We need a new build-it-yourself kit for our science toy range: a wooden battery-powered car for children of eight and up. They build it at the kitchen table, then drive it indoors with our two-button infrared handset (38 kHz, a separate job). It goes forward and back, with no steering. The point is that they see how the power gets from the cells to the wheels, so please don't hide the works. They should manage with fingers and one small screwdriver: no glue, no soldering. Plan on 20,000 kits a year.

Built up, it has to stay within 180 mm long, 105 mm wide and 80 mm high, and under 130 g with cells in. It runs at 3 V on ordinary AA cells, including the cheap zinc-carbon ones, and draws about 0.9 W in normal running. I want at least 1.5 m/s on a smooth floor with fresh cells. Apart from the wheels, nothing should hang within 3 mm of the floor, or it will snag on carpet edges. It will hit skirting boards, so the bodywork should get there before the wheels do. Cells must change without a tool, and there should be a real off switch that a child can see and understand. We sell in Europe, so it has to pass EN 71-1 and EN 62115.

We don't make anything ourselves. The contract maker is a toy and craft-kit factory with laser cutters, routers, die-cutting presses, print and packing lines and its own moulding hall. Around it are the usual suppliers: toolmakers, stampers, turned and headed parts, wire forming, springs, die casting, circuit boards, cable sets, and catalogue motors and fasteners.

---

I start with what the car has to push. I expect 105 g with cells, a weight of 1.03 N, and allow about a tenth of that, 0.11 N, for rolling on a floor or short carpet. On a 34 mm wheel this is 0.11 × 17 = 1.9 mN m at the axle. The speed asked, 1.5 m/s, is about 840 rpm at that wheel. At 2.1 m/s, which is where the drive ends up, a skirting board has to stop ½ × 0.105 × 2.1² = 0.23 J.

**Where the cells go**

Three volts from AA cells means two in series. A second pair in parallel would double the running time, but another 30 g brings the car to 135 g, over the limit. A catalogue holder for two cells side by side is 62 × 33 mm, and comes with a knife switch: a bare metal lever that closes the link between the cells. That is the off switch a child can understand.

Laid across the car, the holder needs 62 mm between the side plates. Two 2 mm plates and 20.5 mm of bush and wheel on each side make 107 mm, which is too wide. Cells end to end add about 50 mm to the length and break the 180 mm. Above the motor, the tray and its cells reach about 63 mm; a board on its own shelf and a sloping roof on top of that pass 80 mm. So the cells lie lengthwise in front, the motor sits behind them, and the receiver board goes on a shelf over the motor. The tray is open above, so the cells lift out by hand.

The body is a flat deck with side plates against its edges. Each side plate has a fork at both ends that laps the deck by 5.3 mm, so the forks fix the height and the screws only hold the plate in. The axles run in the side plates, below the deck.

All ten plates are 2 mm plywood in seven shapes, laser-cut. Die cutting is quicker, but plywood thickness varies by batch and every slot must follow it at thickness plus 0.1 mm. On a laser that is one number in the file. A 2 mm screw in a 2 mm edge leaves no wood around a drilled hole, so each edge screw enters a slit 1.5 mm wide and 4.5 mm deep and cuts its thread in the two cheeks.

**Letting plywood position a gear**

A 130-size can motor with a mild 3 V winding draws 0.3 A in normal running, or 0.9 W. I take 1.5 ohm for zinc-carbon cells, switch, fuse and bridge, in series with the motor's 3 ohm. Stall torque falls from 2.5 to 2.5 × 3/4.5 = 1.7 mN m. Driving the wheels directly would therefore stall at the 1.9 mN m I need.

One spur stage of 12 and 50 teeth gives 4.17:1. At 85 % efficiency the axle gets 1.9 mN m working and 5.9 mN m stalled on these cells. The series resistance takes 0.45 V of the motor's 2.1 V back-EMF, so 6,200 rpm becomes 4,870, the axle turns at 1,170 rpm and the car does 2.1 m/s. With 60 teeth the gear's tip would be 1.6 mm off the floor; with 50 it is 4.1 mm.

A rubber belt would forgive plywood positions better, but its tension pulls on the motor's plain bushes all the time, and it hides slip where I want a child to count teeth. So I make the gears forgiving. At module 0.5 the drawn centre distance is 15.55 mm, and play in axle and motor moves it by 0.16 mm either way. Deep teeth, addendum 1.1 and dedendum 1.6 modules, run free from 15.35 mm and stay in unbroken contact to 15.85 mm. The forks let the side plates shift another 0.05 mm, and 15.55 − 0.16 − 0.05 = 15.34 mm is just too close, before any cutting error. Those errors have to be added up before release, and the drawn distance raised to suit. The contact ratio is 1.55 as drawn. Stall at a full 3 V puts 8.9 mN m / 12.5 mm = 0.7 N on a tooth 3 mm wide. That is about 3 MPa at its root, where even moist nylon bears some 40, so plastic is ample: acetal for the pinion, nylon for the gear, so that unlike plastics rub.

The motor hangs between two uprights. Its nose sits in the left one. Its rear boss doesn't reach the right one, so a separate cradle takes the boss, and a flat in the hole stops the can from turning. Uprights and cradle carry the shelf at 22 mm above the deck.

**Getting a geared axle in last**

The gear sits between the side plates. With closed axle holes, an axle with its gear on would have to be threaded while a plate is still loose. Instead each plate has a 2.3 mm gate from its lower edge up to a 4 mm hole. The 2 mm axle comes up through the gates with its gear already on. A polyethylene bush then slides over each end and is pinched into the hole. Its 4.2 mm shank can't leave through the gate, so it is both bearing and lock. Its flange runs against the wheel's hub, with 0.8 mm of end float per axle.

Wheels, gear and pinion slide on freely and are tight only for their last 2.2 mm, up to a stop: by 0.05 mm for the pinion, and by 0.09 mm over the axle's knurls for wheels and gear. I estimate 60 to 85 N for each. At 60 N of grip on a 1 mm radius a wheel holds about 60 mN m, against 8.9 at most. Both axles have the same shape, so a child can't mix them up. At 80,000 wheels and 80,000 bushes a year, moulding is the obvious process, in polypropylene and polyethylene. The axles are headed from steel wire.

**Board, leads and order of building**

The receiver's lens looks up just ahead of the roof wing's front edge. The board has a transistor bridge, a 1.1 A resettable fuse, a guard against reversed cells, and a step-up supply that keeps the logic at 3.3 V when the motor drags the cells down. A jammed motor draws 3/4.5 = 0.67 A, or 0.85 A on alkaline cells, which the fuse doesn't see, so the decoder cuts every run after 10 s. The cells' leads pass through the 2.3 mm gap between right upright and cabin side, one above the other, and their slack loops behind the motor. The motor's pair goes round the shelf's rear edge. Both end in 2 mm pitch plugs. Were these alike, cells plugged into the motor's socket would bypass the fuse, and a short could burn a child. So the cells' plug has three pins, the middle one unused. Its body is 6.8 mm wide, and the motor's socket takes 4.8 mm. On the board its own socket is 9.9 mm wide and has 14.4 mm between two screw flanges. The motor's plug in that socket only leaves the car dead.

Building goes upward and then outward: right upright and cradle; motor with left upright and pinion, slid in from the left; board and shelf; holder and plugs; side plates; axles, bushes and wheels; wing; cells. Twelve tapping screws and six M2 screws with nuts hold it, all with one cross recess. The front side's screw sits behind the wheel, so that wheel must be pulled off to reach it.

**Against the brief**

- Length: met, 160 mm from the bumper's point to the middle of the wing's rear edge.
- Width: met, 91 mm over the tyres, 91.8 mm with the axles floated apart, and 96 mm over the bumpers.
- Height: met, 70 mm.
- Mass: 105 g is an estimate with zinc-carbon cells, and alkaline ones add about 16 g; to be weighed.
- 3 V and 0.9 W: 0.3 A × 3 V = 0.9 W at the 1.9 mN m I allow for rolling. That load is assumed, so the current is to be measured.
- Speed: 2.1 m/s by calculation. The cells' resistance is assumed; to be tested.
- Floor clearance: met, 4.1 mm under the gear.
- Bodywork first: met. Head-on, the bumper is 32 mm ahead of the wheels. Bumpers 75 mm wide would miss at a shallow angle to the wall, since the tyres would stand 8 mm further out. So front and rear bumper are both 96 mm wide, which puts their ends 48 mm from the middle, against 45.9 mm for a floated tyre. On a table they hold the 85 mm axle's end 5.5 mm up, so the kit has a beech block, 30 mm square and 8 mm thick, to stand axle or wheel on while the opposite wheel is pressed home. It is a tool and no part of the car, so it isn't drawn. In reverse the wing arrives 3.5 mm before the rear bumper, so two screws and four tabs take that knock. Strength is to be tested both ways, and at the bumpers' ends.
- Tool-free cells and visible switch: met.
- Visible works: met from above. The cells are open, and from a little above the pinion shows through the cabin window. Level with the car, side plate and wheel hide where it meets the gear, 29.5 mm up. From 30° above, the line of sight enters the window at 31.4 mm, over its lower edge at 29.7 mm, and passes the wheel's inner rim at 35.7 mm, over its 33 mm, so the meeting teeth show. The gear itself is seen from below.
- 38 kHz handset: the receiver is tuned to it; range to be tested.
- Fingers and one screwdriver: to be tested. 60 to 85 N is a firm push for an eight-year-old, who can lean on the part over a table, for the wheels with the block beneath. The M2 screws have a locking patch, and fingers may not hold a 4 mm nut against it; if so, the patch must go. The block is a tool beyond the one screwdriver, so the buyer must be asked whether it may be in the kit. The motor's leads must be soldered to its tags before packing.
- EN 71-1 and EN 62115: to be tested. Axle ends are buried in the wheels, and outer corners are rounded. The holder's rear eyelets are bare, 16 mm apart and ahead of the fuse, so with the switch on, any metal that bridges them shorts the cells. They need an insulating cover, which isn't in the model yet.

Some weak spots I accept. If the pressed bushes settle toward their gates, I estimate a contact ratio of about 1.15 at the end of all plays. Threads cut in wood will wear if the kit is rebuilt often.

One I leave open: hard wheels may spin on a polished floor, and the speed is asked on a smooth one. The driven wheels carry about half the weight, and at a steady speed they push only against the front wheels' half of the 0.11 N, so they need a friction of about 0.1. Polypropylene should give that, but pulling away takes more. This is to be tested; if they slip too much, the rear wheels must get soft tyres.

design.py (build123d, millimetres) builds the pieces and their assembly, and ends with product, the parts list, where each made piece names the folder of its shop programs. Its other words: bodies: what moves as one, the first standing still; joins: how the copies of a body hold; joints: a tree, each at 0 in the pose drawn; holds_by: the pair that keeps a setting, or hand, or load; stops: copies that meet at the end of a range; couples: gears, screws, belts and cables; rolls: how it runs on the floor; cables: drawn only; order: each copy with the way it comes from, and how far; show: about six seconds of the product at work; along: threaded on before the wire is fixed; yearly: how many are made in a year; spec: the ratings, loads, sizes and flows of such a product; turn: leaves its place by turning; drives: what moves each axis. Part 1 of 2:

FILE: design.py
"""Plywood buggy kit: laser-cut body, one can motor, one spur stage, infrared receiver, two AA cells.

The two-button handset is a unit of its own, and is left out; so is the loose block that wheels are pressed on. +x is the car's left, +y its rear, z is up.
The front axle lies at y = 0 and the floor at z = 0.
"""

from math import acos, asin, atan2, cos, degrees, hypot, pi, radians, sin, tan

from build123d import *


# ---------------------------------------------------------------- layout
PLY = 2  # every plate is 2 mm basswood plywood
SLOT = PLY + 0.1  # each slot takes one sheet; PLY is set to the thickness measured on the batch
END_PLAY = 0.1  # along a tab or a bay
CORNER = 0.5  # corners that hands meet
LEAD_IN = 0.3
WHEELBASE = 62.5
AXLE_Z = 17
DECK_TOP = 23.5
DECK_BOTTOM = DECK_TOP - PLY
DECK_MID = DECK_TOP - PLY / 2
DECK_HALF = 23  # the side plates bear on the deck's edges
SIDE_OUT = DECK_HALF + PLY
SIDE_BOTTOM = 13
SIDE_CORNER = 3
SIDE_LAP = 5.3  # each end of a side plate forks over the chassis

# ---------------------------------------------------------------- screws and the tab joint
SCREW_D = 2
SCREW_PITCH = 0.8
SCREW_LENGTH = 6
SCREW_POINT = 1  # tapping screws, into the edge of a plate
BOLT_PITCH, BOLT_LEAD = 0.4, 0.3  # M2 machine screws, for the board and the holder
NUT_FLATS, NUT_H, NUT_CHAMFER = 4, 1.6, 0.25  # ISO 4032 M2; one sheet is too thin for a thread
FLANGE_D, FLANGE_H = 5, 0.4
HEAD_D, HEAD_H = 3.8, 1.5
RECESS = (2.4, 0.55, 1.0)  # cross recess PH0: span, width, depth
SCREW_CLEAR = 2.2
SLIT_W, SLIT_DEPTH = 1.5, 4.5
TAB_W, TAB_H = 3, 1.8
TAB_OFFSET = 3.8  # a tab on each side of the screw

# ---------------------------------------------------------------- chassis: left half, (x, y, corner radius)
FRONT_BAY = 18  # half the length of a wheel bay
REAR_BAY = 26.5
BUMPER_HALF = 48  # past a tyre at the end of its float, so that the bumpers also meet a wall first at a shallow angle
STEP_HALF = 37.5
DECK_FRONT = -FRONT_BAY - SIDE_LAP
DECK_REAR = WHEELBASE + REAR_BAY + SIDE_LAP
TAIL_Y = 107
CHASSIS_EDGE = [
    (0, -50, 3), (21.3, -36, 2), (30.5, -39.6), (BUMPER_HALF, -30.7, 2), (BUMPER_HALF, -FRONT_BAY, 2),  # front bumper
    (DECK_HALF, -FRONT_BAY, 0), (DECK_HALF, FRONT_BAY, 0),
    (27.5, FRONT_BAY), (STEP_HALF, 29.8), (STEP_HALF, 39, 1.5), (32.5, 39, 2), (29, WHEELBASE - REAR_BAY, 2),  # side step
    (DECK_HALF, WHEELBASE - REAR_BAY, 0), (DECK_HALF, WHEELBASE + REAR_BAY, 0),
    (BUMPER_HALF, WHEELBASE + REAR_BAY, 2), (BUMPER_HALF, 95, 2), (33.8, 100, 2), (31, TAIL_Y, 2), (16, TAIL_Y, 2),  # rear bumper
    (10.5, 99.5, 2),
]
BUMPER_WINDOW = [(0, -40.6, 3), (19.3, -29.3, 2), (25, -32.7), (30.6, DECK_FRONT, 1)]
TAIL_WINDOW = [(21, DECK_REAR), (30.7, DECK_REAR), (30.7, 98), (28.5, 101.6), (21, 101.6)]
GEAR_BAY_X, GEAR_BAY_LENGTH = 16, 33
FRONT_SCREW_Y = (0,)  # behind the wheel, which is pulled off to reach it
CABIN_SCREW_Y = (WHEELBASE - 21, WHEELBASE + 21)

# ---------------------------------------------------------------- side plates: (y, z, corner radius)
BUSH_HOLE, AXLE_GATE = 4, 2.3  # the axle comes up through the gate, and its bush then locks it in the hole
FRONT_SIDE_TOP = [(-DECK_FRONT, 42), (12, 42), (-2.9, 34.3), (-5.4, 37.8), (DECK_FRONT, 28.7)]
FRONT_WINDOW = [(14.3, 26.5, 1), (14.3, 37.5, 1), (-7.7, 26.5, 1)]
CABIN_FRONT = WHEELBASE - REAR_BAY - SIDE_LAP
CABIN_KNEE = 28
CABIN_WINDOW = [(43.7, 29.7, 1), (81.3, 29.7, 1), (81.3, 51.7, 1)]

# ---------------------------------------------------------------- roof wing: left half, (x, along the slope, corner radius)
WING_Y, WING_Z = 54.6, 59.3  # front edge of its underside
WING_SLOPE = 9
WING_SEAT = (1, 43)  # the cabin side's top edge, along the slope
WING_SCREW = 23
WING_HALF, WING_TIP = 39, 55
WING_EDGE = [(SIDE_OUT, 0, 2), (WING_HALF, 11.5, 2), (WING_HALF, WING_TIP, 1.5), (34.5, WING_TIP, 1.5), (25.3, 42, 2), (0, 57.3, 4)]
WING_SLOT = [(29.7, 14.7, 0.3), (35.5, 22), (35.5, 39.4, 0.3), (29.7, 32)]
CHEVRON = [(0, 12.6, 2), (15, 0, 1)]
CHEVRON_FIRST, CHEVRON_PITCH, CHEVRONS = 5, 16.6, 3

# ---------------------------------------------------------------- gears
MODULE, PRESSURE_ANGLE = 0.5, 20
PINION_TEETH, GEAR_TEETH = 12, 50
SHIFT = 0.3  # plus on the pinion, minus on the gear
PINION_THINNING, GEAR_THINNING = 0, 0.16  # together the backlash
ADDENDUM, DEDENDUM, ROOT_FILLET = 1.1, 1.6, 0.3 * MODULE  # deep teeth: they run free and unbroken at centres from 15.35 to 15.85
MESH_SLACK = 0.05  # on the centre distance, which the play of axle and motor moves by 0.16 either way
RATIO = GEAR_TEETH / PINION_TEETH
# The pinion covers the gear wherever axle and motor float, and keeps the left upright on the motor's nose until both are fitted
PINION_X, PINION_WIDTH = 12.2, 8
GEAR_X, GEAR_WIDTH = 16.7, 3
GEAR_WEB, GEAR_RIM_R = 1.6, 10.2  # alike on both faces, so that it fits either way round
GEAR_HUB_D, GEAR_HUB_OUT = 5.6, 1.2
GEAR_HUB_LENGTH = GEAR_WIDTH + 2 * GEAR_HUB_OUT
DRAFT, BLEND = 1.5, 0.5  # of the mouldings: degrees, and inside corners

# ---------------------------------------------------------------- axles and wheels
AXLE_D, AXLE_LENGTH, AXLE_CHAMFER = 2, 85, 0.3
# Wheels, gear and pinion slide on freely, and are pressed only for their last 2.2 mm, up to a stop: 60 to 85 N, by hand
PRESS, PRESS_LENGTH = 0.05, 2.2
GUIDE_PLAY, GUIDE_DRAFT = 0.05, 0.5  # ahead of the tight part of a blind bore
LIGHT_PRESS = 0.04  # plugs in their sockets, springs on their buttons
KNURL_GROOVES, KNURL_DEPTH, KNURL_RISE = 12, 0.1, 0.04  # straight; rolling lifts the crests by KNURL_RISE on the diameter
SEAT_X, SEAT_D, PILOT_D = GEAR_X - GEAR_HUB_OUT, 2.2, 2.1  # the gear's seat is upset, so that its bore clears the wheel's knurl
STOP_D, STOP_LENGTH = 3, 0.8  # the shoulder that the gear is pressed against
GEAR_BORE = SEAT_D - PRESS
END_FLOAT = 0.8
BUSH_BORE, BUSH_FLANGE_D = 2.15, 5  # slides over the wheel's knurl; the flange clears the front side's screw
BUSH_PRESS = 0.2  # more than cut and moulding scatter; the shank gives way, at about 40 N
BUSH_RELIEF_D, BUSH_RELIEF_DEPTH = 2.6, 3  # room for the shank to close into; the axle runs in the flange only
WHEEL_X = 30.5  # inner rim
WHEEL_R, WHEEL_WIDTH = AXLE_Z, 15
FRONT_WHEEL_ANGLE, REAR_WHEEL_ANGLE = 104, 94
HUB_D, HUB_OUT = 5, 2
BUSH_FLANGE_LENGTH = WHEEL_X - HUB_OUT - SIDE_OUT - END_FLOAT / 2
BAND = (5.5, 9)  # ribbed band of the tread; the mould parts at its inner edge
CROWN_R, RIM_R, SHOULDER_R, SHOULDER_Z = 16.7, 16, 16, 14.3
LUGS, BAND_GROOVES = 14, 3  # grooves in the band from one tongue to the next
# Pockets of the tread: (z, floor radius, width) at the mouth and at the far end
SHOULDER_NOTCH = ((SHOULDER_Z, 14, 2.3), (10.8, 15, 2))
SHOULDER_CHANNEL = ((SHOULDER_Z, 16.1, 2.3), (9.4, 16.3, 2))
SHOULDER_DIMPLE = ((SHOULDER_Z, 15.7, 2), (12, 16, 1.3))
RIM_CHANNEL = ((0, 15.8, 2.2), (4.6, 16.4, 1.8))
RIM_DIMPLE = ((0, 15.75, 2.2), (2, 16, 1.4))
BAND_GROOVE = ((BAND[1], 16.65, 0.8), (BAND[0], 16.75, 0.6))
# Tongues on both sides of the band: (z, top radius, width) at the band and at the tip
OUTER_TONGUE = ((BAND[1], 16.9, 2.8), (10.8, 16.8, 1.6))
INNER_TONGUE = ((BAND[0], 16.9, 2.8), (3.7, 16.75, 1.6))
# The face, (radius, z) from the shoulder inward: bead, ring, trough, star, hub trough, cap
WHEEL_FACE = [(13.7, SHOULDER_Z), (13.5, 14.6), (12.8, 14.6), (12.6, WHEEL_WIDTH), (11.4, WHEEL_WIDTH), (11.2, 13), (9.1, 13), (8.9, 14.8),
              (4.8, 14.8), (4.5, 13.3), (2.9, 13.3), (2.65, WHEEL_WIDTH), (0, WHEEL_WIDTH)]
WHEEL_CEILING = 11.8
WHEEL_INSIDE = [(14.9, 0), (14.7, 7), (13, 10.6), (12.6, WHEEL_CEILING)]
SPOKES = 5
STAR_WINDOW = [(5.4, 0, 0.3), (7.6, -2.9, 0.3), (8.2, 0, 6), (7.6, 2.9, 0.3)]
STUDS, STUD_R, STUD_D, STUD_H = 15, 10.15, 0.9, 0.7

# ---------------------------------------------------------------- motor: 130 frame, 25 x 20 x 15 with a 2 mm shaft
MOTOR_D, MOTOR_FLATS, CAN_LENGTH, CAP_LENGTH, CAN_WALL = 20, 15, 20.5, 4.5, 0.6
MOTOR_LENGTH = CAN_LENGTH + CAP_LENGTH
NOSE_D, NOSE_LENGTH = 6.15, 1.7
TAIL_D, TAIL_LENGTH, TAIL_FLAT = 10, 2.3, 3.7  # the flat keys the motor
SHAFT_LENGTH, SHAFT_OUT, SHAFT_BUSH = 38, 9.4, 2.06
CAP_KEY = (4.4, 1.6)  # the cap's keys in the can's notches: width, length
LANCE, LANCE_Z = (3.4, 1.4), -3
TAB_GROOVE = 0.9  # depth, along the cap
DIMPLE, DIMPLE_ANGLE, CAN_DIMPLE_Z, CAP_DIMPLE_Z = (1.2, 0.3), 35, -18.8, -22.7  # on the round sides: diameter, depth
TERMINAL_BLOCK = (9, 1.6)
MAGNET = (6.8, 11, 4)  # bore radius, length, distance from the front
CORE_D, CORE_LENGTH, CORE_Z = 13, 9, -14
POLES, POLE_W, SHOE, POLE_GAP, CORE_HUB_D = 3, 2, 0.9, 1.6, 4.4
COIL_R, COIL_BUILD = (2.8, 4.8), 1.3
COMMUTATOR_D, COMMUTATOR_LENGTH, COMMUTATOR_Z = 3.6, 5, -23.5
BRUSH, BRUSH_Z, TAG_OUT = (0.3, 2), -22.3, 1.5
MOTOR_X = 8.9  # its front face
MOTOR_Z = AXLE_Z + MODULE * (PINION_TEETH + GEAR_TEETH) / 2 + MESH_SLACK
BOSS_PLAY = 0.1
VOLTS, MOTOR_OHMS = 3, 3  # a mild winding that zinc-carbon cells can feed
MOTOR_RATED, MOTOR_STALL, MOTOR_RPM, MOTOR_AMPS = 0.00055, 0.0025, 6200, 0.3  # at a full 3 V: N m, N m, and speed and current under the rated load
SUPPLY_OHMS = 1.5  # two fresh zinc-carbon cells, switch, fuse, guard and bridge
MESH_EFFICIENCY = 0.85
AXLE_RATED, AXLE_STALL = (round(torque * RATIO * MESH_EFFICIENCY, 4) for torque in (MOTOR_RATED, MOTOR_STALL))
AXLE_PEAK = round(AXLE_STALL * MOTOR_OHMS / (MOTOR_OHMS + SUPPLY_OHMS), 4)
AXLE_RPM = MOTOR_RPM / RATIO * (1 - MOTOR_AMPS * SUPPLY_OHMS / (VOLTS - MOTOR_AMPS * MOTOR_OHMS))

# ---------------------------------------------------------------- uprights and shelf
LEFT_UPRIGHT_X = MOTOR_X + END_PLAY + PLY / 2
UPRIGHT_PITCH = 29.7
RIGHT_UPRIGHT_X = LEFT_UPRIGHT_X - UPRIGHT_PITCH
UPRIGHTS_X = (LEFT_UPRIGHT_X, RIGHT_UPRIGHT_X)
UPRIGHT_W, UPRIGHT_H = 20, 22
FOOT_OFFSET = (UPRIGHT_W - TAB_W) / 2  # the lower tabs stand wider than the upper, so that an upright fits one way up only
CRADLE_X = MOTOR_X - MOTOR_LENGTH - END_PLAY - PLY / 2  # takes the motor's rear boss, which doesn't reach the right upright
CRADLE_W, CRADLE_WAIST, CRADLE_TOP_W = 14.5, 12, 4
SHELF_Z = DECK_TOP + UPRIGHT_H
SHELF_TOP = SHELF_Z + PLY
SHELF_LEFT, SHELF_RIGHT, SHELF_LENGTH, SHELF_CORNER = 14.3, -22.8, 34, 2

# ---------------------------------------------------------------- receiver board, about its middle
BOARD_W, BOARD_L, BOARD_T, BOARD_CORNER = 24.6, 32, 1.6, 2.5
BOARD_X = (LEFT_UPRIGHT_X + RIGHT_UPRIGHT_X) / 2
BOARD_TOP = SHELF_TOP + BOARD_T
BOARD_HOLES = (19.4, 26.6)
SENSOR_AT, SENSOR = (0, -12.4), (5, 6.8, 3)
SENSOR_LENS_D, SENSOR_PITCH = 3.4, 2.54
LEG_W, LEG_T, LEG_FOOT = 0.5, 0.3, 1.3  # solder legs of sensor and sockets, cranked down to their lands
SENSOR_LEG, SOCKET_LEG = (1.2, 2.4), (2.9, 2.6)  # height at the body, reach
# JST PH sockets (side entry, surface mount, two hold-down tabs); about the footprint's origin, mouth toward -y
# S2B-PH-SM4-TB takes the motor's PHR-2 plug, and S3B-PH-SM4-TB the cells' PHR-3, which is too wide for the motor's socket
# Widths are for 2 pins
PIN_PITCH = 2
MOTOR_PINS, POWER_PINS = 2, 3
SOCKET_W, SOCKET_H, SOCKET_MOUTH, SOCKET_BACK = 7.9, 5.5, -4.4, 1.6
SOCKET_EAR = (0.8, 1.6)  # guards beside the legs: width, length
HOLD_DOWN, HOLD_DOWN_AT = (1.3, 2.6, 0.3), (3.35, -2.9)
SOCKET_RECESS = (0.4, 4.4, 1.6)  # along the top of each side wall
SOCKET_WINDOW, SOCKET_WINDOW_Y = (5.4, 0.7), 0.7
PLUG_BODY, PLUG_FLANGE, PLUG_IN, PLUG_OUT, PLUG_KEY = (4.8, 3.4), (5.8, 4.5), 4.85, 2, 2.4
MOTOR_SOCKET_AT, MOTOR_SOCKET_ANGLE = (-7.2, 1.2), 270  # opens to the right
POWER_SOCKET_AT, POWER_SOCKET_ANGLE = (-1.2, 10.9), 180  # opens to the rear

# ---------------------------------------------------------------- holder for two AA cells (IEC R6), with knife switch
CELL_D, CELL_LENGTH, CELL_NUB = 14.3, 50.3, (5.1, 1.2)
CELL_X, CELL_Z = 8, 8.7
HOLDER_Y, HOLDER_L, HOLDER_H, HOLDER_CORNER = 9, 62, 15.7, 4.5
HOLDER_WALL, HOLDER_END, HOLDER_SIDE_H = 1.3, 2.2, 7
BAY_R = 7.3
HOLDER_HALF = CELL_X + BAY_R + HOLDER_WALL
HOLDER_FLOOR = CELL_Z - CELL_D / 2
HOLDER_HOLES = 30  # two, on the line between the cells
CLIP_Y, CLIP_LENGTH, CLIP_ANGLE, CLIP_CORNER = (-13.3, 13.3), 13, 35, 2
WALL_SLIT = (1.2, 9)
EYELET_WELL, EYELET_BOSS = (8, 1), 0.4
EYELET_D, EYELET_BORE, EYELET_HEAD, EYELET_BUTTON = 3, 1.8, (7, 0.6), (5.5, 1)
PETALS, PETAL = 6, (2.2, 1.5, 0.6)
LEVER_W, LEVER_LENGTH, LEVER_T = 5.5, 31.7, 0.5
EYELET_GRIP = HOLDER_END - EYELET_WELL[1] + EYELET_BOSS + LEVER_T
WELL_Y = HOLDER_L / 2 - EYELET_WELL[1]
SPRING_Y = WELL_Y - EYELET_GRIP - EYELET_HEAD[1]
PLUS_Y = SPRING_Y - EYELET_BUTTON[1]
SPRING_FITTED = SPRING_Y + PLUS_Y - CELL_LENGTH  # 8 free
SPRING_WIRE, SPRING_TURNS = 0.5, 4
SPRING_R = ((EYELET_BUTTON[0] + SPRING_WIRE - LIGHT_PRESS) / 2, 2.2)
# Closed, the lever lies on the left eyelet's shank; thrown right over, on the tray's side wall
LEVER_CLOSED = degrees(asin((LEVER_W + EYELET_D) / 2 / (2 * CELL_X)))
LEVER_OPEN = 180 + degrees(atan2(CELL_Z - HOLDER_SIDE_H, BAY_R + HOLDER_WALL) - asin(LEVER_W / 2 / hypot(CELL_Z - HOLDER_SIDE_H, BAY_R + HOLDER_WALL)))
LEVER_SWING = round(LEVER_OPEN - LEVER_CLOSED)


# ================================================================ shared sketches
def rounded(corners, radius=CORNER):
    """A polygon with round corners: (u, v) takes the common radius, (u, v, r) its own."""
    points = [c[:2] for c in corners]
    if sum(a[0] * b[1] - b[0] * a[1] for a, b in zip(points, points[1:] + points[:1])) < 0:
        points.reverse()
    with BuildSketch() as shape:
        Polygon(*points, align=None)
        for u, v, *own in corners:
            if r := own[0] if own else radius:
                fillet(shape.vertices().sort_by_distance((u, v, 0))[0], r)
    return shape.sketch


def both_sides(half):
    """The corners of a left half, and back along the right."""
    return half + [(-x, *rest) for x, *rest in reversed(half) if x]


def tab_slots(offset=TAB_OFFSET, screw=True):
    """Two slots along y, with the screw's hole between them."""
    with BuildSketch() as slots:
        with GridLocations(0, 2 * offset, 1, 2):
            Rectangle(SLOT, TAB_W + END_PLAY)
        if screw:
            Circle(SCREW_CLEAR / 2)
    return slots.sketch


def tabs(offset=TAB_OFFSET):
    """Two tabs that stand on an edge along x."""
    with BuildSketch() as pair:
        with GridLocations(2 * offset, 0, 2, 1):
            RectangleRounded(TAB_W, 2 * TAB_H, LEAD_IN)
    return pair.sketch


def mouth(width):
    """The lead-in of an open slot, about the middle of its mouth."""
    with BuildSketch() as cut:
        RegularPolygon(width / 2 + LEAD_IN, 4)
    return cut.sketch


def slit():
    """The slit across an edge along x; a screw cuts its thread into both cheeks."""
    with BuildSketch() as cut:
        Rectangle(SLIT_W, 2 * SLIT_DEPTH)
    return cut.sketch


def side_cuts(axle_y, bay, screw_y):
    """What both side plates have: a fork at each end, the screw holes, and the bush's hole with its gate."""
    with BuildSketch() as cuts:
        with Locations((axle_y, DECK_MID)):
            with GridLocations(2 * (bay + SIDE_LAP - END_PLAY), 0, 2, 1):
                Rectangle(2 * SIDE_LAP, SLOT)
            with GridLocations(2 * (bay + SIDE_LAP), 0, 2, 1):
                add(mouth(SLOT))
        with Locations(*[(y, DECK_MID) for y in screw_y]):
            Circle(SCREW_CLEAR / 2)
        with Locations((axle_y, AXLE_Z)):
            Circle(BUSH_HOLE / 2)
        with Locations((axle_y, SIDE_BOTTOM)):
            Rectangle(AXLE_GATE, 2 * (AXLE_Z - SIDE_BOTTOM))
            add(mouth(AXLE_GATE))
    return cuts.sketch


def on_slope(along):
    """(y, z) of a point on the wing's underside."""
    return WING_Y + along * cos(radians(WING_SLOPE)), WING_Z + along * sin(radians(WING_SLOPE))


def keyed_boss(play=0):
    """The motor's rear boss with its flat."""
    with BuildSketch() as boss:
        Circle((TAIL_D + play) / 2)
        split(bisect_by=Plane.ZX.offset(-TAIL_FLAT - play / 2))
    return boss.sketch


def motor_section(inset=0):
    with BuildSketch() as section:
        Circle(MOTOR_D / 2 - inset)
        Rectangle(MOTOR_D, MOTOR_FLATS - 2 * inset, mode=Mode.INTERSECT)
    return section.sketch


def polar(radius, angle):
    return radius * cos(angle), radius * sin(angle)


def involute_teeth(teeth, shift, thinning):
    """A spur gear's outline with a tooth on +x."""
    alpha = radians(PRESSURE_ANGLE)
    pitch_r = MODULE * teeth / 2
    base_r, tip_r, root_r = pitch_r * cos(alpha), pitch_r + MODULE * (ADDENDUM + shift), pitch_r - MODULE * (DEDENDUM - shift)
    thickness = MODULE * (pi / 2 + 2 * shift * tan(alpha)) - thinning
    involute = lambda a: tan(a) - a
    half = lambda r: thickness / (2 * pitch_r) + involute(alpha) - involute(acos(min(base_r / r, 1)))
    radii = [root_r + (tip_r - root_r) * k / 5 for k in range(6)]
    step = 2 * pi / teeth
    with BuildSketch() as outline:
        with BuildLine():
            for a in (k * step for k in range(teeth)):
                Spline(*[polar(r, a - half(r)) for r in radii])
                ThreePointArc(polar(tip_r, a - half(tip_r)), polar(tip_r, a), polar(tip_r, a + half(tip_r)))
                Spline(*[polar(r, a + half(r)) for r in reversed(radii)])
                ThreePointArc(polar(root_r, a + half(root_r)), polar(root_r, a + step / 2), polar(root_r, a + step - half(root_r)))
        make_face()
        fillet([v for v in outline.vertices() if hypot(v.X, v.Y) < pitch_r], ROOT_FILLET)
    return outline.sketch


def about_z(corners):
    """A (radius, z) section, ready to revolve."""
    return Plane.XZ * rounded(corners, 0)


def through_bore(diameter, start, end):
    """Section of a bore with a lead-in at both ends."""
    r = diameter / 2
    return about_z([(0, start), (r + LEAD_IN, start), (r, start + LEAD_IN), (r, end - LEAD_IN), (r + LEAD_IN, end), (0, end)])


def blind_bore(start, floor):
    """Section of a bore for a 2 mm shaft's end: a lead-in, a guide, and the tight part above the floor, which is the stop."""
    guide_r, tight_r, grip = (AXLE_D + GUIDE_PLAY) / 2, (AXLE_D - PRESS) / 2, floor - AXLE_CHAMFER - PRESS_LENGTH
    mouth_r = guide_r + (grip - start) * tan(radians(GUIDE_DRAFT))
    return about_z([(0, start), (mouth_r + LEAD_IN, start), (mouth_r, start + LEAD_IN), (guide_r, grip - LEAD_IN), (tight_r, grip), (tight_r, floor), (0, floor)])


# ================================================================ plywood plates, flat on z = 0
def make_chassis():
    with BuildPart() as chassis:
        with BuildSketch():
            add(rounded(both_sides(CHASSIS_EDGE)))
            add(rounded(both_sides(BUMPER_WINDOW)), mode=Mode.SUBTRACT)
            for side in (1, -1):
                add(rounded([(side * x, y) for x, y in TAIL_WINDOW]), mode=Mode.SUBTRACT)
            with Locations((DECK_HALF, WHEELBASE)):
                RectangleRounded(2 * (DECK_HALF - GEAR_BAY_X), GEAR_BAY_LENGTH, CORNER, mode=Mode.SUBTRACT)
            with Locations(*[(x, WHEELBASE) for x in UPRIGHTS_X]):
                add(tab_slots(FOOT_OFFSET), mode=Mode.SUBTRACT)
            with Locations((CRADLE_X, WHEELBASE)):
                add(tab_slots(screw=False), mode=Mode.SUBTRACT)
            # The left upright's slots open into the gear's bay: it slides in with the motor
            with Locations((GEAR_BAY_X, WHEELBASE)), GridLocations(0, 2 * FOOT_OFFSET, 1, 2):
                Rectangle(2 * (GEAR_BAY_X - LEFT_UPRIGHT_X), TAB_W + END_PLAY, mode=Mode.SUBTRACT)
                add(mouth(TAB_W + END_PLAY), mode=Mode.SUBTRACT)
            with Locations(*[(0, y) for y in FRONT_SCREW_Y + CABIN_SCREW_Y]), GridLocations(2 * DECK_HALF, 0, 2, 1):
                add(slit(), rotation=90, mode=Mode.SUBTRACT)
            with Locations((0, HOLDER_Y)), GridLocations(0, HOLDER_HOLES, 1, 2):
                Circle(SCREW_CLEAR / 2, mode=Mode.SUBTRACT)
        extrude(amount=PLY)
    return chassis.part


def make_front_side():
    with BuildPart() as side:
        with BuildSketch():
            add(rounded([(DECK_FRONT, SIDE_BOTTOM, SIDE_CORNER), (-DECK_FRONT, SIDE_BOTTOM, SIDE_CORNER), *FRONT_SIDE_TOP]))
            add(rounded(FRONT_WINDOW), mode=Mode.SUBTRACT)
            add(side_cuts(0, FRONT_BAY, FRONT_SCREW_Y), mode=Mode.SUBTRACT)
        extrude(amount=PLY)
    return side.part


def make_cabin_side():
    with BuildPart() as side:
        with BuildSketch():
            add(rounded([(CABIN_FRONT, SIDE_BOTTOM, SIDE_CORNER), (DECK_REAR, SIDE_BOTTOM, SIDE_CORNER), (DECK_REAR, CABIN_KNEE, 0),
                         on_slope(WING_SEAT[1]), on_slope(WING_SEAT[0]), (CABIN_FRONT, CABIN_KNEE)]))
            with Locations(Location(on_slope(WING_SCREW), WING_SLOPE)):
                add(tabs())
                add(slit(), mode=Mode.SUBTRACT)
            add(rounded(CABIN_WINDOW), mode=Mode.SUBTRACT)
            add(side_cuts(WHEELBASE, REAR_BAY, CABIN_SCREW_Y), mode=Mode.SUBTRACT)
        extrude(amount=PLY)
    return side.part


def make_upright():
    with BuildPart() as upright:
        with BuildSketch():
            Rectangle(UPRIGHT_W, UPRIGHT_H, align=(Align.CENTER, Align.MIN))
            add(tabs(FOOT_OFFSET))
            with Locations((0, UPRIGHT_H)):
                add(tabs())
            with Locations((0, 0), (0, UPRIGHT_H)):
                add(slit(), mode=Mode.SUBTRACT)
            with Locations((0, MOTOR_Z - DECK_TOP)):
                Circle((NOSE_D + BOSS_PLAY) / 2, mode=Mode.SUBTRACT)  # the 130 motor's front boss on the left, its shaft's end on the right
        extrude(amount=PLY)
    return upright.part


def make_cradle():
    """Stands in slots of its own; the shelf bears on its top."""
    with BuildPart() as cradle:
        with BuildSketch():
            add(rounded(both_sides([(CRADLE_W / 2, 0, 0), (CRADLE_W / 2, CRADLE_WAIST, 3), (CRADLE_TOP_W / 2, UPRIGHT_H)])))
            add(tabs())
            with Locations((0, MOTOR_Z - DECK_TOP)):
                add(keyed_boss(BOSS_PLAY), mode=Mode.SUBTRACT)  # takes the 130 motor's rear boss and its torque
        extrude(amount=PLY)
    return cradle.part


def make_shelf():
    with BuildPart() as shelf:
        with BuildSketch():
            with Locations(((SHELF_LEFT + SHELF_RIGHT) / 2, 0)):
                RectangleRounded(SHELF_LEFT - SHELF_RIGHT, SHELF_LENGTH, SHELF_CORNER)
            with Locations(*[(x, 0) for x in UPRIGHTS_X]):
                add(tab_slots(), mode=Mode.SUBTRACT)
            with Locations((BOARD_X, 0)), GridLocations(*BOARD_HOLES, 2, 2):
                Circle(SCREW_CLEAR / 2, mode=Mode.SUBTRACT)
        extrude(amount=PLY)
    return shelf.part


def make_wing():
    with BuildPart() as wing:
        with BuildSketch():
            add(rounded(both_sides(WING_EDGE)))
            with Locations(*[(0, CHEVRON_FIRST + k * CHEVRON_PITCH) for k in range(CHEVRONS)]):
                add(rounded(both_sides(CHEVRON)), mode=Mode.SUBTRACT)
            for side in (1, -1):
                add(rounded([(side * x, *rest) for x, *rest in WING_SLOT]), mode=Mode.SUBTRACT)
            with Locations((0, WING_SCREW)), GridLocations(DECK_HALF + SIDE_OUT, 0, 2, 1):
                add(tab_slots(), mode=Mode.SUBTRACT)
        extrude(amount=PLY)
    return wing.part


# ================================================================ running gear, axes along z
def tread_pocket(opening, end):
    """A pocket in the tread on +x; it widens toward its opening, so that the mould draws out."""
    with BuildPart() as pocket:
        for z, floor, width in (opening, end):
            with BuildSketch(Plane.XY.offset(z)):
                with Locations((floor, 0)):
                    Rectangle(WHEEL_R + 1 - floor, width, align=(Align.MIN, Align.CENTER))
        loft(ruled=True)
    return pocket.part


def tread_tongue(root, tip):
    """A low pad on the tread on +x; it narrows away from the band."""
    with BuildPart() as tongue:
        for z, top, width in (root, tip):
            with BuildSketch(Plane.XY.offset(z)):
                with Locations((RIM_R, 0)):
                    Rectangle(top - RIM_R, width, align=(Align.MIN, Align.CENTER))
        loft(ruled=True)
    return tongue.part


def make_wheel():
    """A cup, open toward the car; z = 0 is its inner rim."""
    slope = tan(radians(DRAFT))
    lug = 360 / LUGS
    with BuildPart() as wheel:
        with BuildSketch(Plane.XZ) as section:
            with BuildLine():
                SagittaArc((RIM_R, 0), (CROWN_R, BAND[0]), -0.1)
                Polyline((CROWN_R, BAND[0]), (WHEEL_R, BAND[0]), (WHEEL_R - 0.05, BAND[1]), (CROWN_R - 0.1, BAND[1]))
                SagittaArc((CROWN_R - 0.1, BAND[1]), (SHOULDER_R, SHOULDER_Z), -0.15)
                Polyline((SHOULDER_R, SHOULDER_Z), *WHEEL_FACE, (0, -HUB_OUT), (HUB_D / 2, -HUB_OUT),
                         (HUB_D / 2 + slope * (WHEEL_CEILING + HUB_OUT), WHEEL_CEILING), *reversed(WHEEL_INSIDE), (RIM_R, 0))
            make_face()
            fillet([v for v in section.vertices() if WHEEL_CEILING - LEAD_IN < v.Y < SHOULDER_Z - LEAD_IN], BLEND)
        revolve(axis=Axis.Z)
        revolve(blind_bore(-HUB_OUT, AXLE_LENGTH / 2 - WHEEL_X), Axis.Z, mode=Mode.SUBTRACT)
        for tongue, start in ((OUTER_TONGUE, lug / 2), (INNER_TONGUE, 0)):
            with PolarLocations(0, LUGS, start):
                add(tread_tongue(*tongue))
        grooves = [(BAND_GROOVE, lug / 2 + k * lug / (BAND_GROOVES + 1)) for k in range(1, BAND_GROOVES + 1)]
        for pocket, start in ((SHOULDER_NOTCH, 0), (SHOULDER_CHANNEL, 0), (SHOULDER_DIMPLE, lug / 2), (RIM_CHANNEL, lug / 2), (RIM_DIMPLE, 0), *grooves):
            with PolarLocations(0, LUGS, start):
                add(tread_pocket(*pocket), mode=Mode.SUBTRACT)
        with BuildSketch(Plane.XY.offset(WHEEL_WIDTH)):
            with PolarLocations(0, SPOKES):
                add(rounded(STAR_WINDOW))
        extrude(amount=WHEEL_CEILING - WHEEL_WIDTH, taper=DRAFT, mode=Mode.SUBTRACT)
        with Locations((0, 0, min(z for _, z in WHEEL_FACE))), PolarLocations(STUD_R, STUDS):
            Cone(STUD_D / 2, STUD_D / 2 - 0.1, STUD_H, align=(Align.CENTER, Align.CENTER, Align.MIN))
    return wheel.part


def pinion_bore():
    return blind_bore(0, MOTOR_X + SHAFT_OUT - PINION_X)


def make_pinion():
    """Closed at its outer end; it is pressed on until the shaft meets the bore's floor."""
    with BuildPart() as pinion:
        extrude(involute_teeth(PINION_TEETH, SHIFT, PINION_THINNING), PINION_WIDTH)
        revolve(pinion_bore(), Axis.Z, mode=Mode.SUBTRACT)
    return pinion.part


def make_axle_gear():
    """z = 0 is the middle of its web."""
    hub_r, lean, face, web, end = GEAR_HUB_D / 2, 0.1, GEAR_WIDTH / 2, GEAR_WEB / 2, GEAR_HUB_LENGTH / 2
    half = [(0, end), (hub_r - lean, end), (hub_r, web, BLEND), (GEAR_RIM_R - lean, web, BLEND), (GEAR_RIM_R, face), (WHEEL_R, face)]
    with BuildPart() as gear:
        extrude(involute_teeth(GEAR_TEETH, -SHIFT, GEAR_THINNING), GEAR_HUB_LENGTH, both=True)
        revolve(about_z(half + [(r, -z, *rest) for r, z, *rest in reversed(half)]), Axis.Z, mode=Mode.INTERSECT)
        revolve(through_bore(GEAR_BORE, -end, end), Axis.Z, mode=Mode.SUBTRACT)
    return gear.part


def axle_profile():
    """(radius, z) of the headed blank, from the right end to the left: shank, shoulder, the gear's seat and its pilot."""
    r, end, seat_end, pilot_end = AXLE_D / 2, AXLE_LENGTH / 2, SEAT_X + PRESS_LENGTH, SEAT_X + GEAR_HUB_LENGTH
    return [(0, -end), (r - AXLE_CHAMFER, -end), (r, AXLE_CHAMFER - end), (r, SEAT_X - STOP_LENGTH - LEAD_IN), (STOP_D / 2, SEAT_X - STOP_LENGTH),
            (STOP_D / 2, SEAT_X), (SEAT_D / 2, SEAT_X), (SEAT_D / 2, seat_end), (PILOT_D / 2, seat_end + LEAD_IN), (PILOT_D / 2, pilot_end),
            (r, pilot_end + LEAD_IN), (r, end - AXLE_CHAMFER), (r - AXLE_CHAMFER, end), (0, end)]


def axle_knurls():
    """(diameter, z at its start) of each knurl: right wheel, gear, left wheel."""
    end = AXLE_LENGTH / 2 - AXLE_CHAMFER
    return [(AXLE_D, -end), (SEAT_D, SEAT_X), (AXLE_D, end - PRESS_LENGTH)]


def make_axle():
    """Front and rear are one piece, so that they can't be mixed up."""
    with BuildPart() as axle:
        revolve(about_z(axle_profile()), Axis.Z)
        for diameter, z in axle_knurls():
            crest_r = (diameter + KNURL_RISE) / 2
            with BuildSketch(Plane.XY.offset(z)):
                Circle(crest_r)
            extrude(amount=PRESS_LENGTH)
            with BuildSketch(Plane.XY.offset(z)):
                with PolarLocations(crest_r, KNURL_GROOVES, 180 / KNURL_GROOVES):
                    RegularPolygon(KNURL_DEPTH, 4)
            extrude(amount=PRESS_LENGTH, mode=Mode.SUBTRACT)
    return axle.part


def make_axle_bush():
    """z = 0 is the side plate's outer face. The shank is pushed into the plate, and the wheel's hub runs against the flange."""
    shank_r, flange_r = (BUSH_HOLE + BUSH_PRESS) / 2, BUSH_FLANGE_D / 2
    bore_r, relief_r, relief_end = BUSH_BORE / 2, BUSH_RELIEF_D / 2, BUSH_RELIEF_DEPTH - PLY
    with BuildPart() as bush:
        revolve(about_z([(0, -PLY), (shank_r - LEAD_IN, -PLY), (shank_r, 2 * LEAD_IN - PLY), (shank_r, 0), (flange_r, 0),
                         (flange_r - BUSH_FLANGE_LENGTH * tan(radians(DRAFT)), BUSH_FLANGE_LENGTH), (0, BUSH_FLANGE_LENGTH)]), Axis.Z)
        revolve(about_z([(0, -PLY), (relief_r, -PLY), (relief_r - BUSH_RELIEF_DEPTH * tan(radians(DRAFT)), relief_end), (bore_r, relief_end + LEAD_IN),
                         (bore_r, BUSH_FLANGE_LENGTH - LEAD_IN), (bore_r + LEAD_IN, BUSH_FLANGE_LENGTH), (0, BUSH_FLANGE_LENGTH)]), Axis.Z, mode=Mode.SUBTRACT)
    return bush.part


# ================================================================ motor (bought): front face on z = 0, shaft toward +z
def dimples(z):
    """Two on each round side."""
    with BuildPart() as marks:
        for angle in (DIMPLE_ANGLE, -DIMPLE_ANGLE):
            with Locations((0, 0, z)), PolarLocations(MOTOR_D / 2, 2, angle):
                Cylinder(DIMPLE[0] / 2, 2 * DIMPLE[1], rotation=(0, 90, 0))
    return marks.part


def make_motor_can():
    with BuildPart() as can:
        extrude(motor_section(), -CAN_LENGTH)
        fillet(can.faces().sort_by(Axis.Z)[-1].edges(), CAN_WALL)
        extrude(Plane.XY.offset(-CAN_WALL) * motor_section(CAN_WALL), -CAN_LENGTH, mode=Mode.SUBTRACT)
        Cylinder(NOSE_D / 2, NOSE_LENGTH, align=(Align.CENTER, Align.CENTER, Align.MIN))
        chamfer(can.faces().sort_by(Axis.Z)[-1].edges(), LEAD_IN)
        Hole(SHAFT_BUSH / 2)
        with Locations((0, 0, -CAN_LENGTH)):
            Box(MOTOR_D + 1, CAP_KEY[0], 2 * CAP_KEY[1], mode=Mode.SUBTRACT)
        with BuildSketch(Plane.YZ):
            with Locations((0, LANCE_Z)):
                SlotOverall(*LANCE)
        extrude(amount=MOTOR_D, both=True, mode=Mode.SUBTRACT)
        add(dimples(CAN_DIMPLE_Z), mode=Mode.SUBTRACT)
    return can.part


def make_motor_cap():
    with BuildPart() as cap:
        extrude(Plane.XY.offset(-CAN_LENGTH) * motor_section(), -CAP_LENGTH)
        fillet(cap.faces().sort_by(Axis.Z)[0].edges(), 1)
        with BuildSketch(Plane.XY.offset(-CAN_LENGTH)):  # keys in the can's notches
            add(motor_section())
            Rectangle(MOTOR_D + 1, CAP_KEY[0], mode=Mode.INTERSECT)
            add(motor_section(2 * CAN_WALL), mode=Mode.SUBTRACT)
        extrude(amount=CAP_KEY[1])
        with BuildSketch(Plane.XY.offset(-CAN_LENGTH)):  # grooves for the can's tabs
            with GridLocations(MOTOR_D, 0, 2, 1):
                Ellipse(TAB_GROOVE, CAP_KEY[0] / 3)
        extrude(amount=-CAP_LENGTH, mode=Mode.SUBTRACT)
        add(dimples(CAP_DIMPLE_Z), mode=Mode.SUBTRACT)
        with Locations((0, MOTOR_FLATS / 2, -CAN_LENGTH)):
            Box(*TERMINAL_BLOCK, CAP_LENGTH - 1, align=(Align.CENTER, Align.MIN, Align.MAX))
        extrude(Plane.XY.offset(-MOTOR_LENGTH) * keyed_boss(), -TAIL_LENGTH)
        extrude(Plane.XY.offset(-CAN_LENGTH) * motor_section(2.5 * CAN_WALL), COMMUTATOR_Z + CAN_LENGTH - 0.3, mode=Mode.SUBTRACT)  # brush room
        Hole(SHAFT_BUSH / 2, 2 * MOTOR_LENGTH)
        with Locations((0, 0, BRUSH_Z)), GridLocations(COMMUTATOR_D + BRUSH[0], 0, 2, 1):
            Box(BRUSH[0], MOTOR_FLATS, BRUSH[1], align=(Align.CENTER, Align.MIN, Align.CENTER), mode=Mode.SUBTRACT)
    return cap.part


def make_motor_magnet():
    bore_r, length, setback = MAGNET
    with BuildPart() as magnet:
        with BuildSketch(Plane.XY.offset(-setback)):
            add(motor_section(CAN_WALL))
            Circle(bore_r, mode=Mode.SUBTRACT)
            split(bisect_by=Plane.YZ.offset(bore_r / 2))
        extrude(amount=-length)
    return magnet.part


def make_motor_brush():
    """A strip that lies on the commutator and ends as a solder tag."""
    with BuildPart() as brush:
        with Locations((0, -COMMUTATOR_D / 2, BRUSH_Z)):
            Box(BRUSH[0], (COMMUTATOR_D + MOTOR_FLATS) / 2 + TERMINAL_BLOCK[1] + TAG_OUT, BRUSH[1], align=(Align.CENTER, Align.MIN, Align.CENTER))
    return brush.part


def make_motor_rotor():
    """Shaft and three-pole core."""
    with BuildPart() as rotor:
        with BuildSketch(Plane.XY.offset(CORE_Z)):
            Circle(CORE_D / 2)
            Circle(CORE_D / 2 - SHOE, mode=Mode.SUBTRACT)
            with PolarLocations(CORE_D / 2, POLES, 180 / POLES):
                Rectangle(4 * SHOE, POLE_GAP, mode=Mode.SUBTRACT)
            with PolarLocations(0, POLES):
                Rectangle((CORE_D - SHOE) / 2, POLE_W, align=(Align.MIN, Align.CENTER))
            Circle(CORE_HUB_D / 2)
        extrude(amount=CORE_LENGTH)
        with Locations((0, 0, SHAFT_OUT)):
            Cylinder(AXLE_D / 2, SHAFT_LENGTH, align=(Align.CENTER, Align.CENTER, Align.MAX))
        chamfer(rotor.faces().sort_by(Axis.Z)[-1].edges(), AXLE_CHAMFER)
    return rotor.part


def make_motor_coil():
    with BuildPart() as coil:
        with BuildSketch(Plane.YZ.offset(COIL_R[0])):
            with Locations((0, CORE_Z + CORE_LENGTH / 2)):
                RectangleRounded(POLE_W + 2 * COIL_BUILD, CORE_LENGTH + 2 * COIL_BUILD, COIL_BUILD)
                Rectangle(POLE_W, CORE_LENGTH, mode=Mode.SUBTRACT)
        extrude(amount=COIL_R[1] - COIL_R[0])
    return coil.part


def make_motor_commutator():
    with BuildPart() as commutator:
        with BuildSketch(Plane.XY.offset(COMMUTATOR_Z)):
            Circle(COMMUTATOR_D / 2)
            Circle(AXLE_D / 2, mode=Mode.SUBTRACT)
            with PolarLocations(COMMUTATOR_D / 2, POLES, 90):
                Rectangle(0.6, 0.3, mode=Mode.SUBTRACT)
        extrude(amount=COMMUTATOR_LENGTH)
    return commutator.part


# ================================================================ cell holder (bought): about the middle of its underside
def cell_clip():
    """A finger of the tray's side wall that curves over the cell."""
    with BuildPart() as clip:
        with BuildSketch(Plane.XZ):
            with BuildLine():
                front = CenterArc((CELL_X, CELL_Z), BAY_R, 0, CLIP_ANGLE)
                back = CenterArc((CELL_X, CELL_Z), BAY_R + HOLDER_WALL, 0, CLIP_ANGLE)
                Line(front @ 1, back @ 1)
                Polyline(front @ 0, (CELL_X + BAY_R, HOLDER_SIDE_H), (HOLDER_HALF, HOLDER_SIDE_H), back @ 0)
            make_face()
        extrude(amount=CLIP_LENGTH / 2, both=True)
        fillet(clip.edges().filter_by(GeomType.LINE).filter_by(Plane.XZ).sort_by(Axis.Z)[-2:], CLIP_CORNER)
    return clip.part


def make_holder_tray():
    inner_y = HOLDER_L / 2 - HOLDER_END
    with BuildPart() as tray:
        with BuildSketch(Plane.XZ):
            add(rounded(both_sides([(HOLDER_HALF, 0, CORNER), (HOLDER_HALF, HOLDER_H, HOLDER_CORNER)])))
        extrude(amount=HOLDER_L / 2, both=True)
        fillet([e for end in (0, -1) for e in tray.faces().sort_by(Axis.Y)[end].edges()], 0.4)
        with BuildSketch(Plane.XZ):
            add(rounded(both_sides([(CELL_X + BAY_R, HOLDER_FLOOR), (CELL_X + BAY_R, HOLDER_SIDE_H),
                                    (HOLDER_HALF + 1, HOLDER_SIDE_H), (HOLDER_HALF + 1, HOLDER_H + 1)]), 0))
        extrude(amount=inner_y, both=True, mode=Mode.SUBTRACT)
        with Locations(*[Location((0, y, 0), (0, 0, angle)) for y in CLIP_Y for angle in (0, 180)]):
            add(cell_clip())
        for way, boss in ((-1, EYELET_BOSS), (1, EYELET_BOSS + LEVER_T)):
            with Locations(*[Plane((x, way * inner_y, CELL_Z), z_dir=(0, -way, 0)) for x in (CELL_X, -CELL_X)]):
                Cylinder(EYELET_HEAD[0] / 2, boss, align=(Align.CENTER, Align.CENTER, Align.MIN))
            with Locations(*[Plane((x, way * HOLDER_L / 2, CELL_Z), z_dir=(0, way, 0)) for x in (CELL_X, -CELL_X)]):
                CounterBoreHole(EYELET_D / 2, EYELET_WELL[0] / 2, EYELET_WELL[1], 2 * HOLDER_END)
        with Locations((0, -HOLDER_L / 2, HOLDER_H / 2)):
            Box(WALL_SLIT[0], 2 * HOLDER_END, WALL_SLIT[1], mode=Mode.SUBTRACT)
        with GridLocations(0, HOLDER_HOLES, 1, 2):
            Hole(SCREW_CLEAR / 2)
    return tray.part


def make_holder_eyelet():
    """Star-set on z = 0; its head and contact button lie toward +z."""
    (head_d, head_h), (button_d, button_h) = EYELET_HEAD, EYELET_BUTTON
    top = EYELET_GRIP + head_h
    with BuildPart() as eyelet:
        revolve(about_z([(EYELET_BORE / 2, -PETAL[2]), (EYELET_D / 2, -PETAL[2]), (EYELET_D / 2, EYELET_GRIP), (head_d / 2, EYELET_GRIP), (head_d / 2, top),
                         (button_d / 2, top), (button_d / 2, top + button_h, 0.4), (0, top + button_h), (0, top), (EYELET_BORE / 2, top)]), Axis.Z)
        with BuildSketch():
            with PolarLocations((EYELET_BORE + PETAL[0]) / 2 + 0.1, PETALS):
                RectangleRounded(*PETAL[:2], 0.4)
        extrude(amount=-PETAL[2])
    return eyelet.part

def make_holder_spring():
    """A conical contact spring at its fitted length; its first turn grips the eyelet's button."""
    radius = lambda turn: SPRING_R[0] + (SPRING_R[1] - SPRING_R[0]) * max(turn - 1.25, 0) / (SPRING_TURNS - 1.25)
    turns = [k / 12 for k in range(12 * SPRING_TURNS + 1)]
    with BuildPart() as spring:
        with BuildLine():
            coil = Spline(*[(*polar(radius(t), 2 * pi * t), SPRING_FITTED * t / SPRING_TURNS) for t in turns])
        with BuildSketch(Plane(coil @ 0, z_dir=coil % 0)):
            Circle(SPRING_WIRE / 2)
        sweep(is_frenet=True)
        Box(CELL_D, CELL_D, SPRING_FITTED, align=(Align.CENTER, Align.CENTER, Align.MIN), mode=Mode.INTERSECT)
    return spring.part


def make_switch_lever():
    with BuildPart() as lever:
        with BuildSketch():
            with Locations((LEVER_LENGTH / 2, 0)):
                SlotCenterToCenter(LEVER_LENGTH, LEVER_W)
            Circle(EYELET_D / 2 + 0.03, mode=Mode.SUBTRACT)
        extrude(amount=LEVER_T)
    return lever.part


def make_cell():
    with BuildPart() as cell:
        Cylinder(CELL_D / 2, CELL_LENGTH - CELL_NUB[1], align=(Align.CENTER, Align.CENTER, Align.MIN))
        fillet(cell.edges().filter_by(GeomType.CIRCLE), 0.5)
        Cylinder(CELL_NUB[0] / 2, CELL_LENGTH, align=(Align.CENTER, Align.CENTER, Align.MIN))
    return cell.part


# ================================================================ receiver board and what is soldered to it
def make_board():
    with BuildPart() as board:
        with BuildSketch():
            RectangleRounded(BOARD_W, BOARD_L, BOARD_CORNER)
            with GridLocations(*BOARD_HOLES, 2, 2):
                Circle(SCREW_CLEAR / 2, mode=Mode.SUBTRACT)
        extrude(amount=BOARD_T)
    return board.part


def solder_leg(height, reach):
    """Leaves its body at y = 0, and is cranked down to lie on the board."""
    heel = reach - LEG_FOOT
    knee = heel - 2 * LEG_T
    with BuildPart() as leg:
        with BuildSketch(Plane.YZ):
            add(rounded([(-LEG_T, height - LEG_T), (knee, height - LEG_T), (heel, 0), (reach, 0), (reach, LEG_T), (heel + LEG_T, LEG_T),
                         (knee + LEG_T, height), (-LEG_T, height)], 0))
        extrude(amount=LEG_W / 2, both=True)
    return leg.part


def make_sensor():
    """Infrared receiver on its back, lens up; its legs are cropped and cranked, and point to the rear."""
    width, length, height = SENSOR
    with BuildPart() as sensor:
        Box(*SENSOR, align=(Align.CENTER, Align.CENTER, Align.MIN))
        fillet(sensor.edges().group_by(Axis.Z)[-1], 0.3)
        with BuildSketch(Plane.XY.offset(height)):
            with Locations((0, 0.5)):
                SlotOverall(length - 1.8, SENSOR_LENS_D, rotation=90)
        extrude(amount=SENSOR_LENS_D / 2 - 0.1)
        fillet(sensor.faces().sort_by(Axis.Z)[-1].edges(), SENSOR_LENS_D / 2 - 0.2)
        with Locations((0, length / 2, 0)), GridLocations(SENSOR_PITCH, 0, 3, 1):
            add(solder_leg(*SENSOR_LEG))
    return sensor.part


def added_width(pins):
    """What a plug or socket gains over one with 2 pins."""
    return (pins - 2) * PIN_PITCH


def plug_section(pins, grip=0):
    """The plug's body with its key on +y."""
    with BuildSketch() as section:
        Rectangle(PLUG_BODY[0] + added_width(pins) + grip, PLUG_BODY[1] + grip)
        Rectangle(PLUG_KEY, PLUG_FLANGE[1] / 2, align=(Align.CENTER, Align.MIN))
    return section.sketch


def socket_mouth():
    """Where the plug sits, with z pointing out of the socket."""
    return Location((0, SOCKET_MOUTH, SOCKET_H / 2), (90, 0, 0))


def make_socket(pins):
    ear_w, ear_length = SOCKET_EAR
    added = added_width(pins)
    width = SOCKET_W + added
    with BuildPart() as socket:
        with BuildSketch(Plane.YZ):
            add(rounded([(SOCKET_MOUTH, 0), (SOCKET_BACK + ear_length, 0), (SOCKET_BACK + ear_length, SOCKET_H - 1.5 * ear_length),
                         (SOCKET_BACK, SOCKET_H), (SOCKET_MOUTH, SOCKET_H)], 0))
        extrude(amount=width / 2, both=True)
        with Locations((0, SOCKET_BACK, 0)):
            Box(width - 2 * ear_w, ear_length, SOCKET_H, align=(Align.CENTER, Align.MIN, Align.MIN), mode=Mode.SUBTRACT)
            with GridLocations(PIN_PITCH, 0, pins, 1):
                add(solder_leg(*SOCKET_LEG))
        extrude(socket_mouth() * plug_section(pins), -PLUG_IN, mode=Mode.SUBTRACT)
        with BuildSketch(Plane.XY.offset(SOCKET_H)):  # the notch over the plug's key, and the window behind it
            with Locations((0, SOCKET_MOUTH)):
                RectangleRounded(PLUG_KEY, PLUG_IN, CORNER)
            with Locations((0, SOCKET_WINDOW_Y)):
                Rectangle(SOCKET_WINDOW[0] + added, SOCKET_WINDOW[1])
        extrude(amount=-ear_w, mode=Mode.SUBTRACT)
        with Locations((0, SOCKET_MOUTH, SOCKET_H)), GridLocations(width - SOCKET_RECESS[0], 0, 2, 1):
            Box(*SOCKET_RECESS, align=(Align.CENTER, Align.MIN, Align.MAX), mode=Mode.SUBTRACT)
        with Locations((0, HOLD_DOWN_AT[1], 0)), GridLocations(2 * HOLD_DOWN_AT[0] + added, 0, 2, 1):
            Box(*HOLD_DOWN, align=(Align.CENTER, Align.CENTER, Align.MIN))
    return socket.part


def make_plug(pins):
    """z = 0 is the socket's mouth."""
    with BuildPart() as plug:
        extrude(plug_section(pins, LIGHT_PRESS), -PLUG_IN)
        chamfer(plug.faces().sort_by(Axis.Z)[0].edges(), LEAD_IN)
        Box(PLUG_FLANGE[0] + added_width(pins), PLUG_FLANGE[1], PLUG_OUT, align=(Align.CENTER, Align.CENTER, Align.MIN))
        with Locations((0, 0, PLUG_OUT)), GridLocations(PIN_PITCH, 0, pins, 1):
            Hole(0.75, PLUG_OUT)
    return plug.part


# ================================================================ screws (bought): bearing face on z = 0
def flange_screw(point):
    r, length, (span, width, depth) = SCREW_D / 2, SCREW_LENGTH, RECESS
    with BuildPart() as screw:
        revolve(about_z([(0, -length), (r - 2 * point / 3, -length), (r, point - length), (r, 0), (FLANGE_D / 2, 0), (FLANGE_D / 2, FLANGE_H, 0.2),
                         (HEAD_D / 2, FLANGE_H), (HEAD_D / 2, HEAD_H, 1), (0, HEAD_H)]), Axis.Z)
        for plane in (Plane.XZ, Plane.YZ):
            extrude(plane * rounded(both_sides([(width / 2, HEAD_H - depth), (span / 2, HEAD_H)]), 0), width / 2, both=True, mode=Mode.SUBTRACT)
    return screw.part


def make_tapping_screw():
    return flange_screw(SCREW_POINT)


def make_machine_screw():
    return flange_screw(BOLT_LEAD)


def make_nut():
    flat_r, corner_r = NUT_FLATS / 2, NUT_FLATS / 2 / cos(pi / 6)
    with BuildPart() as nut:
        with BuildSketch():
            RegularPolygon(corner_r, 6)
        extrude(amount=NUT_H)
        revolve(about_z([(SCREW_D / 2, 0), (flat_r, 0), (corner_r + 0.1, NUT_CHAMFER), (corner_r + 0.1, NUT_H - NUT_CHAMFER), (flat_r, NUT_H), (SCREW_D / 2, NUT_H)]),
                Axis.Z, mode=Mode.INTERSECT)
    return nut.part


# ================================================================ places
def across(x, y, z, way=1, angle=0):
    """A piece's z axis toward the left (way 1) or the right (way -1); its x axis points rearward, then turns by angle."""
    return Location(Plane((x, y, z), x_dir=(0, 1, 0), z_dir=(way, 0, 0))) * Rot(0, 0, way * angle)


def along(x, y, z, way):
    """A piece's z axis toward the rear (way 1) or the front (way -1)."""
    return Location(Plane((x, y, z), x_dir=(1, 0, 0), z_dir=(0, way, 0)))


SIDES = (1, -1)
AXLES = ((0, FRONT_WHEEL_ANGLE), (WHEELBASE, REAR_WHEEL_ANGLE))
CELL_AXIS_Z = DECK_TOP + CELL_Z
LEVER_Y = HOLDER_Y - WELL_Y + EYELET_GRIP
AT_MOTOR = across(MOTOR_X, WHEELBASE, MOTOR_Z)
AT_WING = Location((0, WING_Y, WING_Z), (WING_SLOPE, 0, 0))
ON_BOARD = Location((BOARD_X, WHEELBASE, BOARD_TOP))
AT_SOCKETS = [ON_BOARD * Location(MOTOR_SOCKET_AT, MOTOR_SOCKET_ANGLE), ON_BOARD * Location(POWER_SOCKET_AT, POWER_SOCKET_ANGLE)]
AT_PLUGS = [place * socket_mouth() for place in AT_SOCKETS]

if __name__ == "__main__":
    front_side, cabin_side, wheel, axle, bush = make_front_side(), make_cabin_side(), make_wheel(), make_axle(), make_axle_bush()
    magnet, brush, coil, eyelet, spring = make_motor_magnet(), make_motor_brush(), make_motor_coil(), make_holder_eyelet(), make_holder_spring()
    upright, cell = make_upright(), make_cell()
    screw, bolt, nut = make_tapping_screw(), make_machine_screw(), make_nut()
    assembly = Compound(children=[
        Location((0, 0, DECK_BOTTOM)) * make_chassis(),  # Chassis-1
        *[across(x, 0, 0) * front_side for x in (DECK_HALF, -SIDE_OUT)],  # Front side
        *[across(x, 0, 0) * cabin_side for x in (DECK_HALF, -SIDE_OUT)],  # Cabin side
        *[across(x - PLY / 2, WHEELBASE, DECK_TOP) * upright for x in UPRIGHTS_X],  # Upright
        across(CRADLE_X - PLY / 2, WHEELBASE, DECK_TOP) * make_cradle(),  # Cradle-1
        Location((0, WHEELBASE, SHELF_Z)) * make_shelf(),  # Shelf-1
        AT_WING * make_wing(),  # Wing-1
        *[across(0, y, AXLE_Z) * axle for y, _ in AXLES],  # Axle
        *[across(s * SIDE_OUT, y, AXLE_Z, s) * bush for y, _ in AXLES for s in SIDES],  # Axle bush
        *[across(s * WHEEL_X, y, AXLE_Z, s, angle) * wheel for y, angle in AXLES for s in SIDES],  # Wheel
        across(GEAR_X + GEAR_WIDTH / 2, WHEELBASE, AXLE_Z, angle=90 + 180 / GEAR_TEETH) * make_axle_gear(),  # Axle gear-1
        across(PINION_X, WHEELBASE, MOTOR_Z, angle=-90) * make_pinion(),  # Pinion-1
        AT_MOTOR * make_motor_can(),  # Motor can-1
        AT_MOTOR * make_motor_cap(),  # Motor cap-1
        *[AT_MOTOR * Rot(0, 0, angle) * magnet for angle in (0, 180)],  # Motor magnet
        *[AT_MOTOR * Pos(s * (COMMUTATOR_D + BRUSH[0]) / 2, 0, 0) * brush for s in SIDES],  # Motor brush
        AT_MOTOR * make_motor_rotor(),  # Motor rotor-1
        *[AT_MOTOR * Rot(0, 0, k * 360 / POLES) * coil for k in range(POLES)],  # Motor coil
        AT_MOTOR * make_motor_commutator(),  # Motor commutator-1
        Location((0, HOLDER_Y, DECK_TOP)) * make_holder_tray(),  # Holder tray-1
        *[along(s * CELL_X, HOLDER_Y - way * WELL_Y, CELL_AXIS_Z, way) * eyelet for way in (1, -1) for s in SIDES],  # Holder eyelet
        *[along(s * CELL_X, HOLDER_Y - s * SPRING_Y, CELL_AXIS_Z, s) * spring for s in SIDES],  # Holder spring
        along(-CELL_X, LEVER_Y, CELL_AXIS_Z, -1) * Rot(0, 0, LEVER_CLOSED) * make_switch_lever(),  # Switch lever-1
        *[along(s * CELL_X, HOLDER_Y + s * (PLUS_Y - CELL_LENGTH), CELL_AXIS_Z, s) * cell for s in SIDES],  # Cell
        Location((BOARD_X, WHEELBASE, SHELF_TOP)) * make_board(),  # Board-1
        ON_BOARD * Pos(SENSOR_AT) * make_sensor(),  # Infrared sensor-1
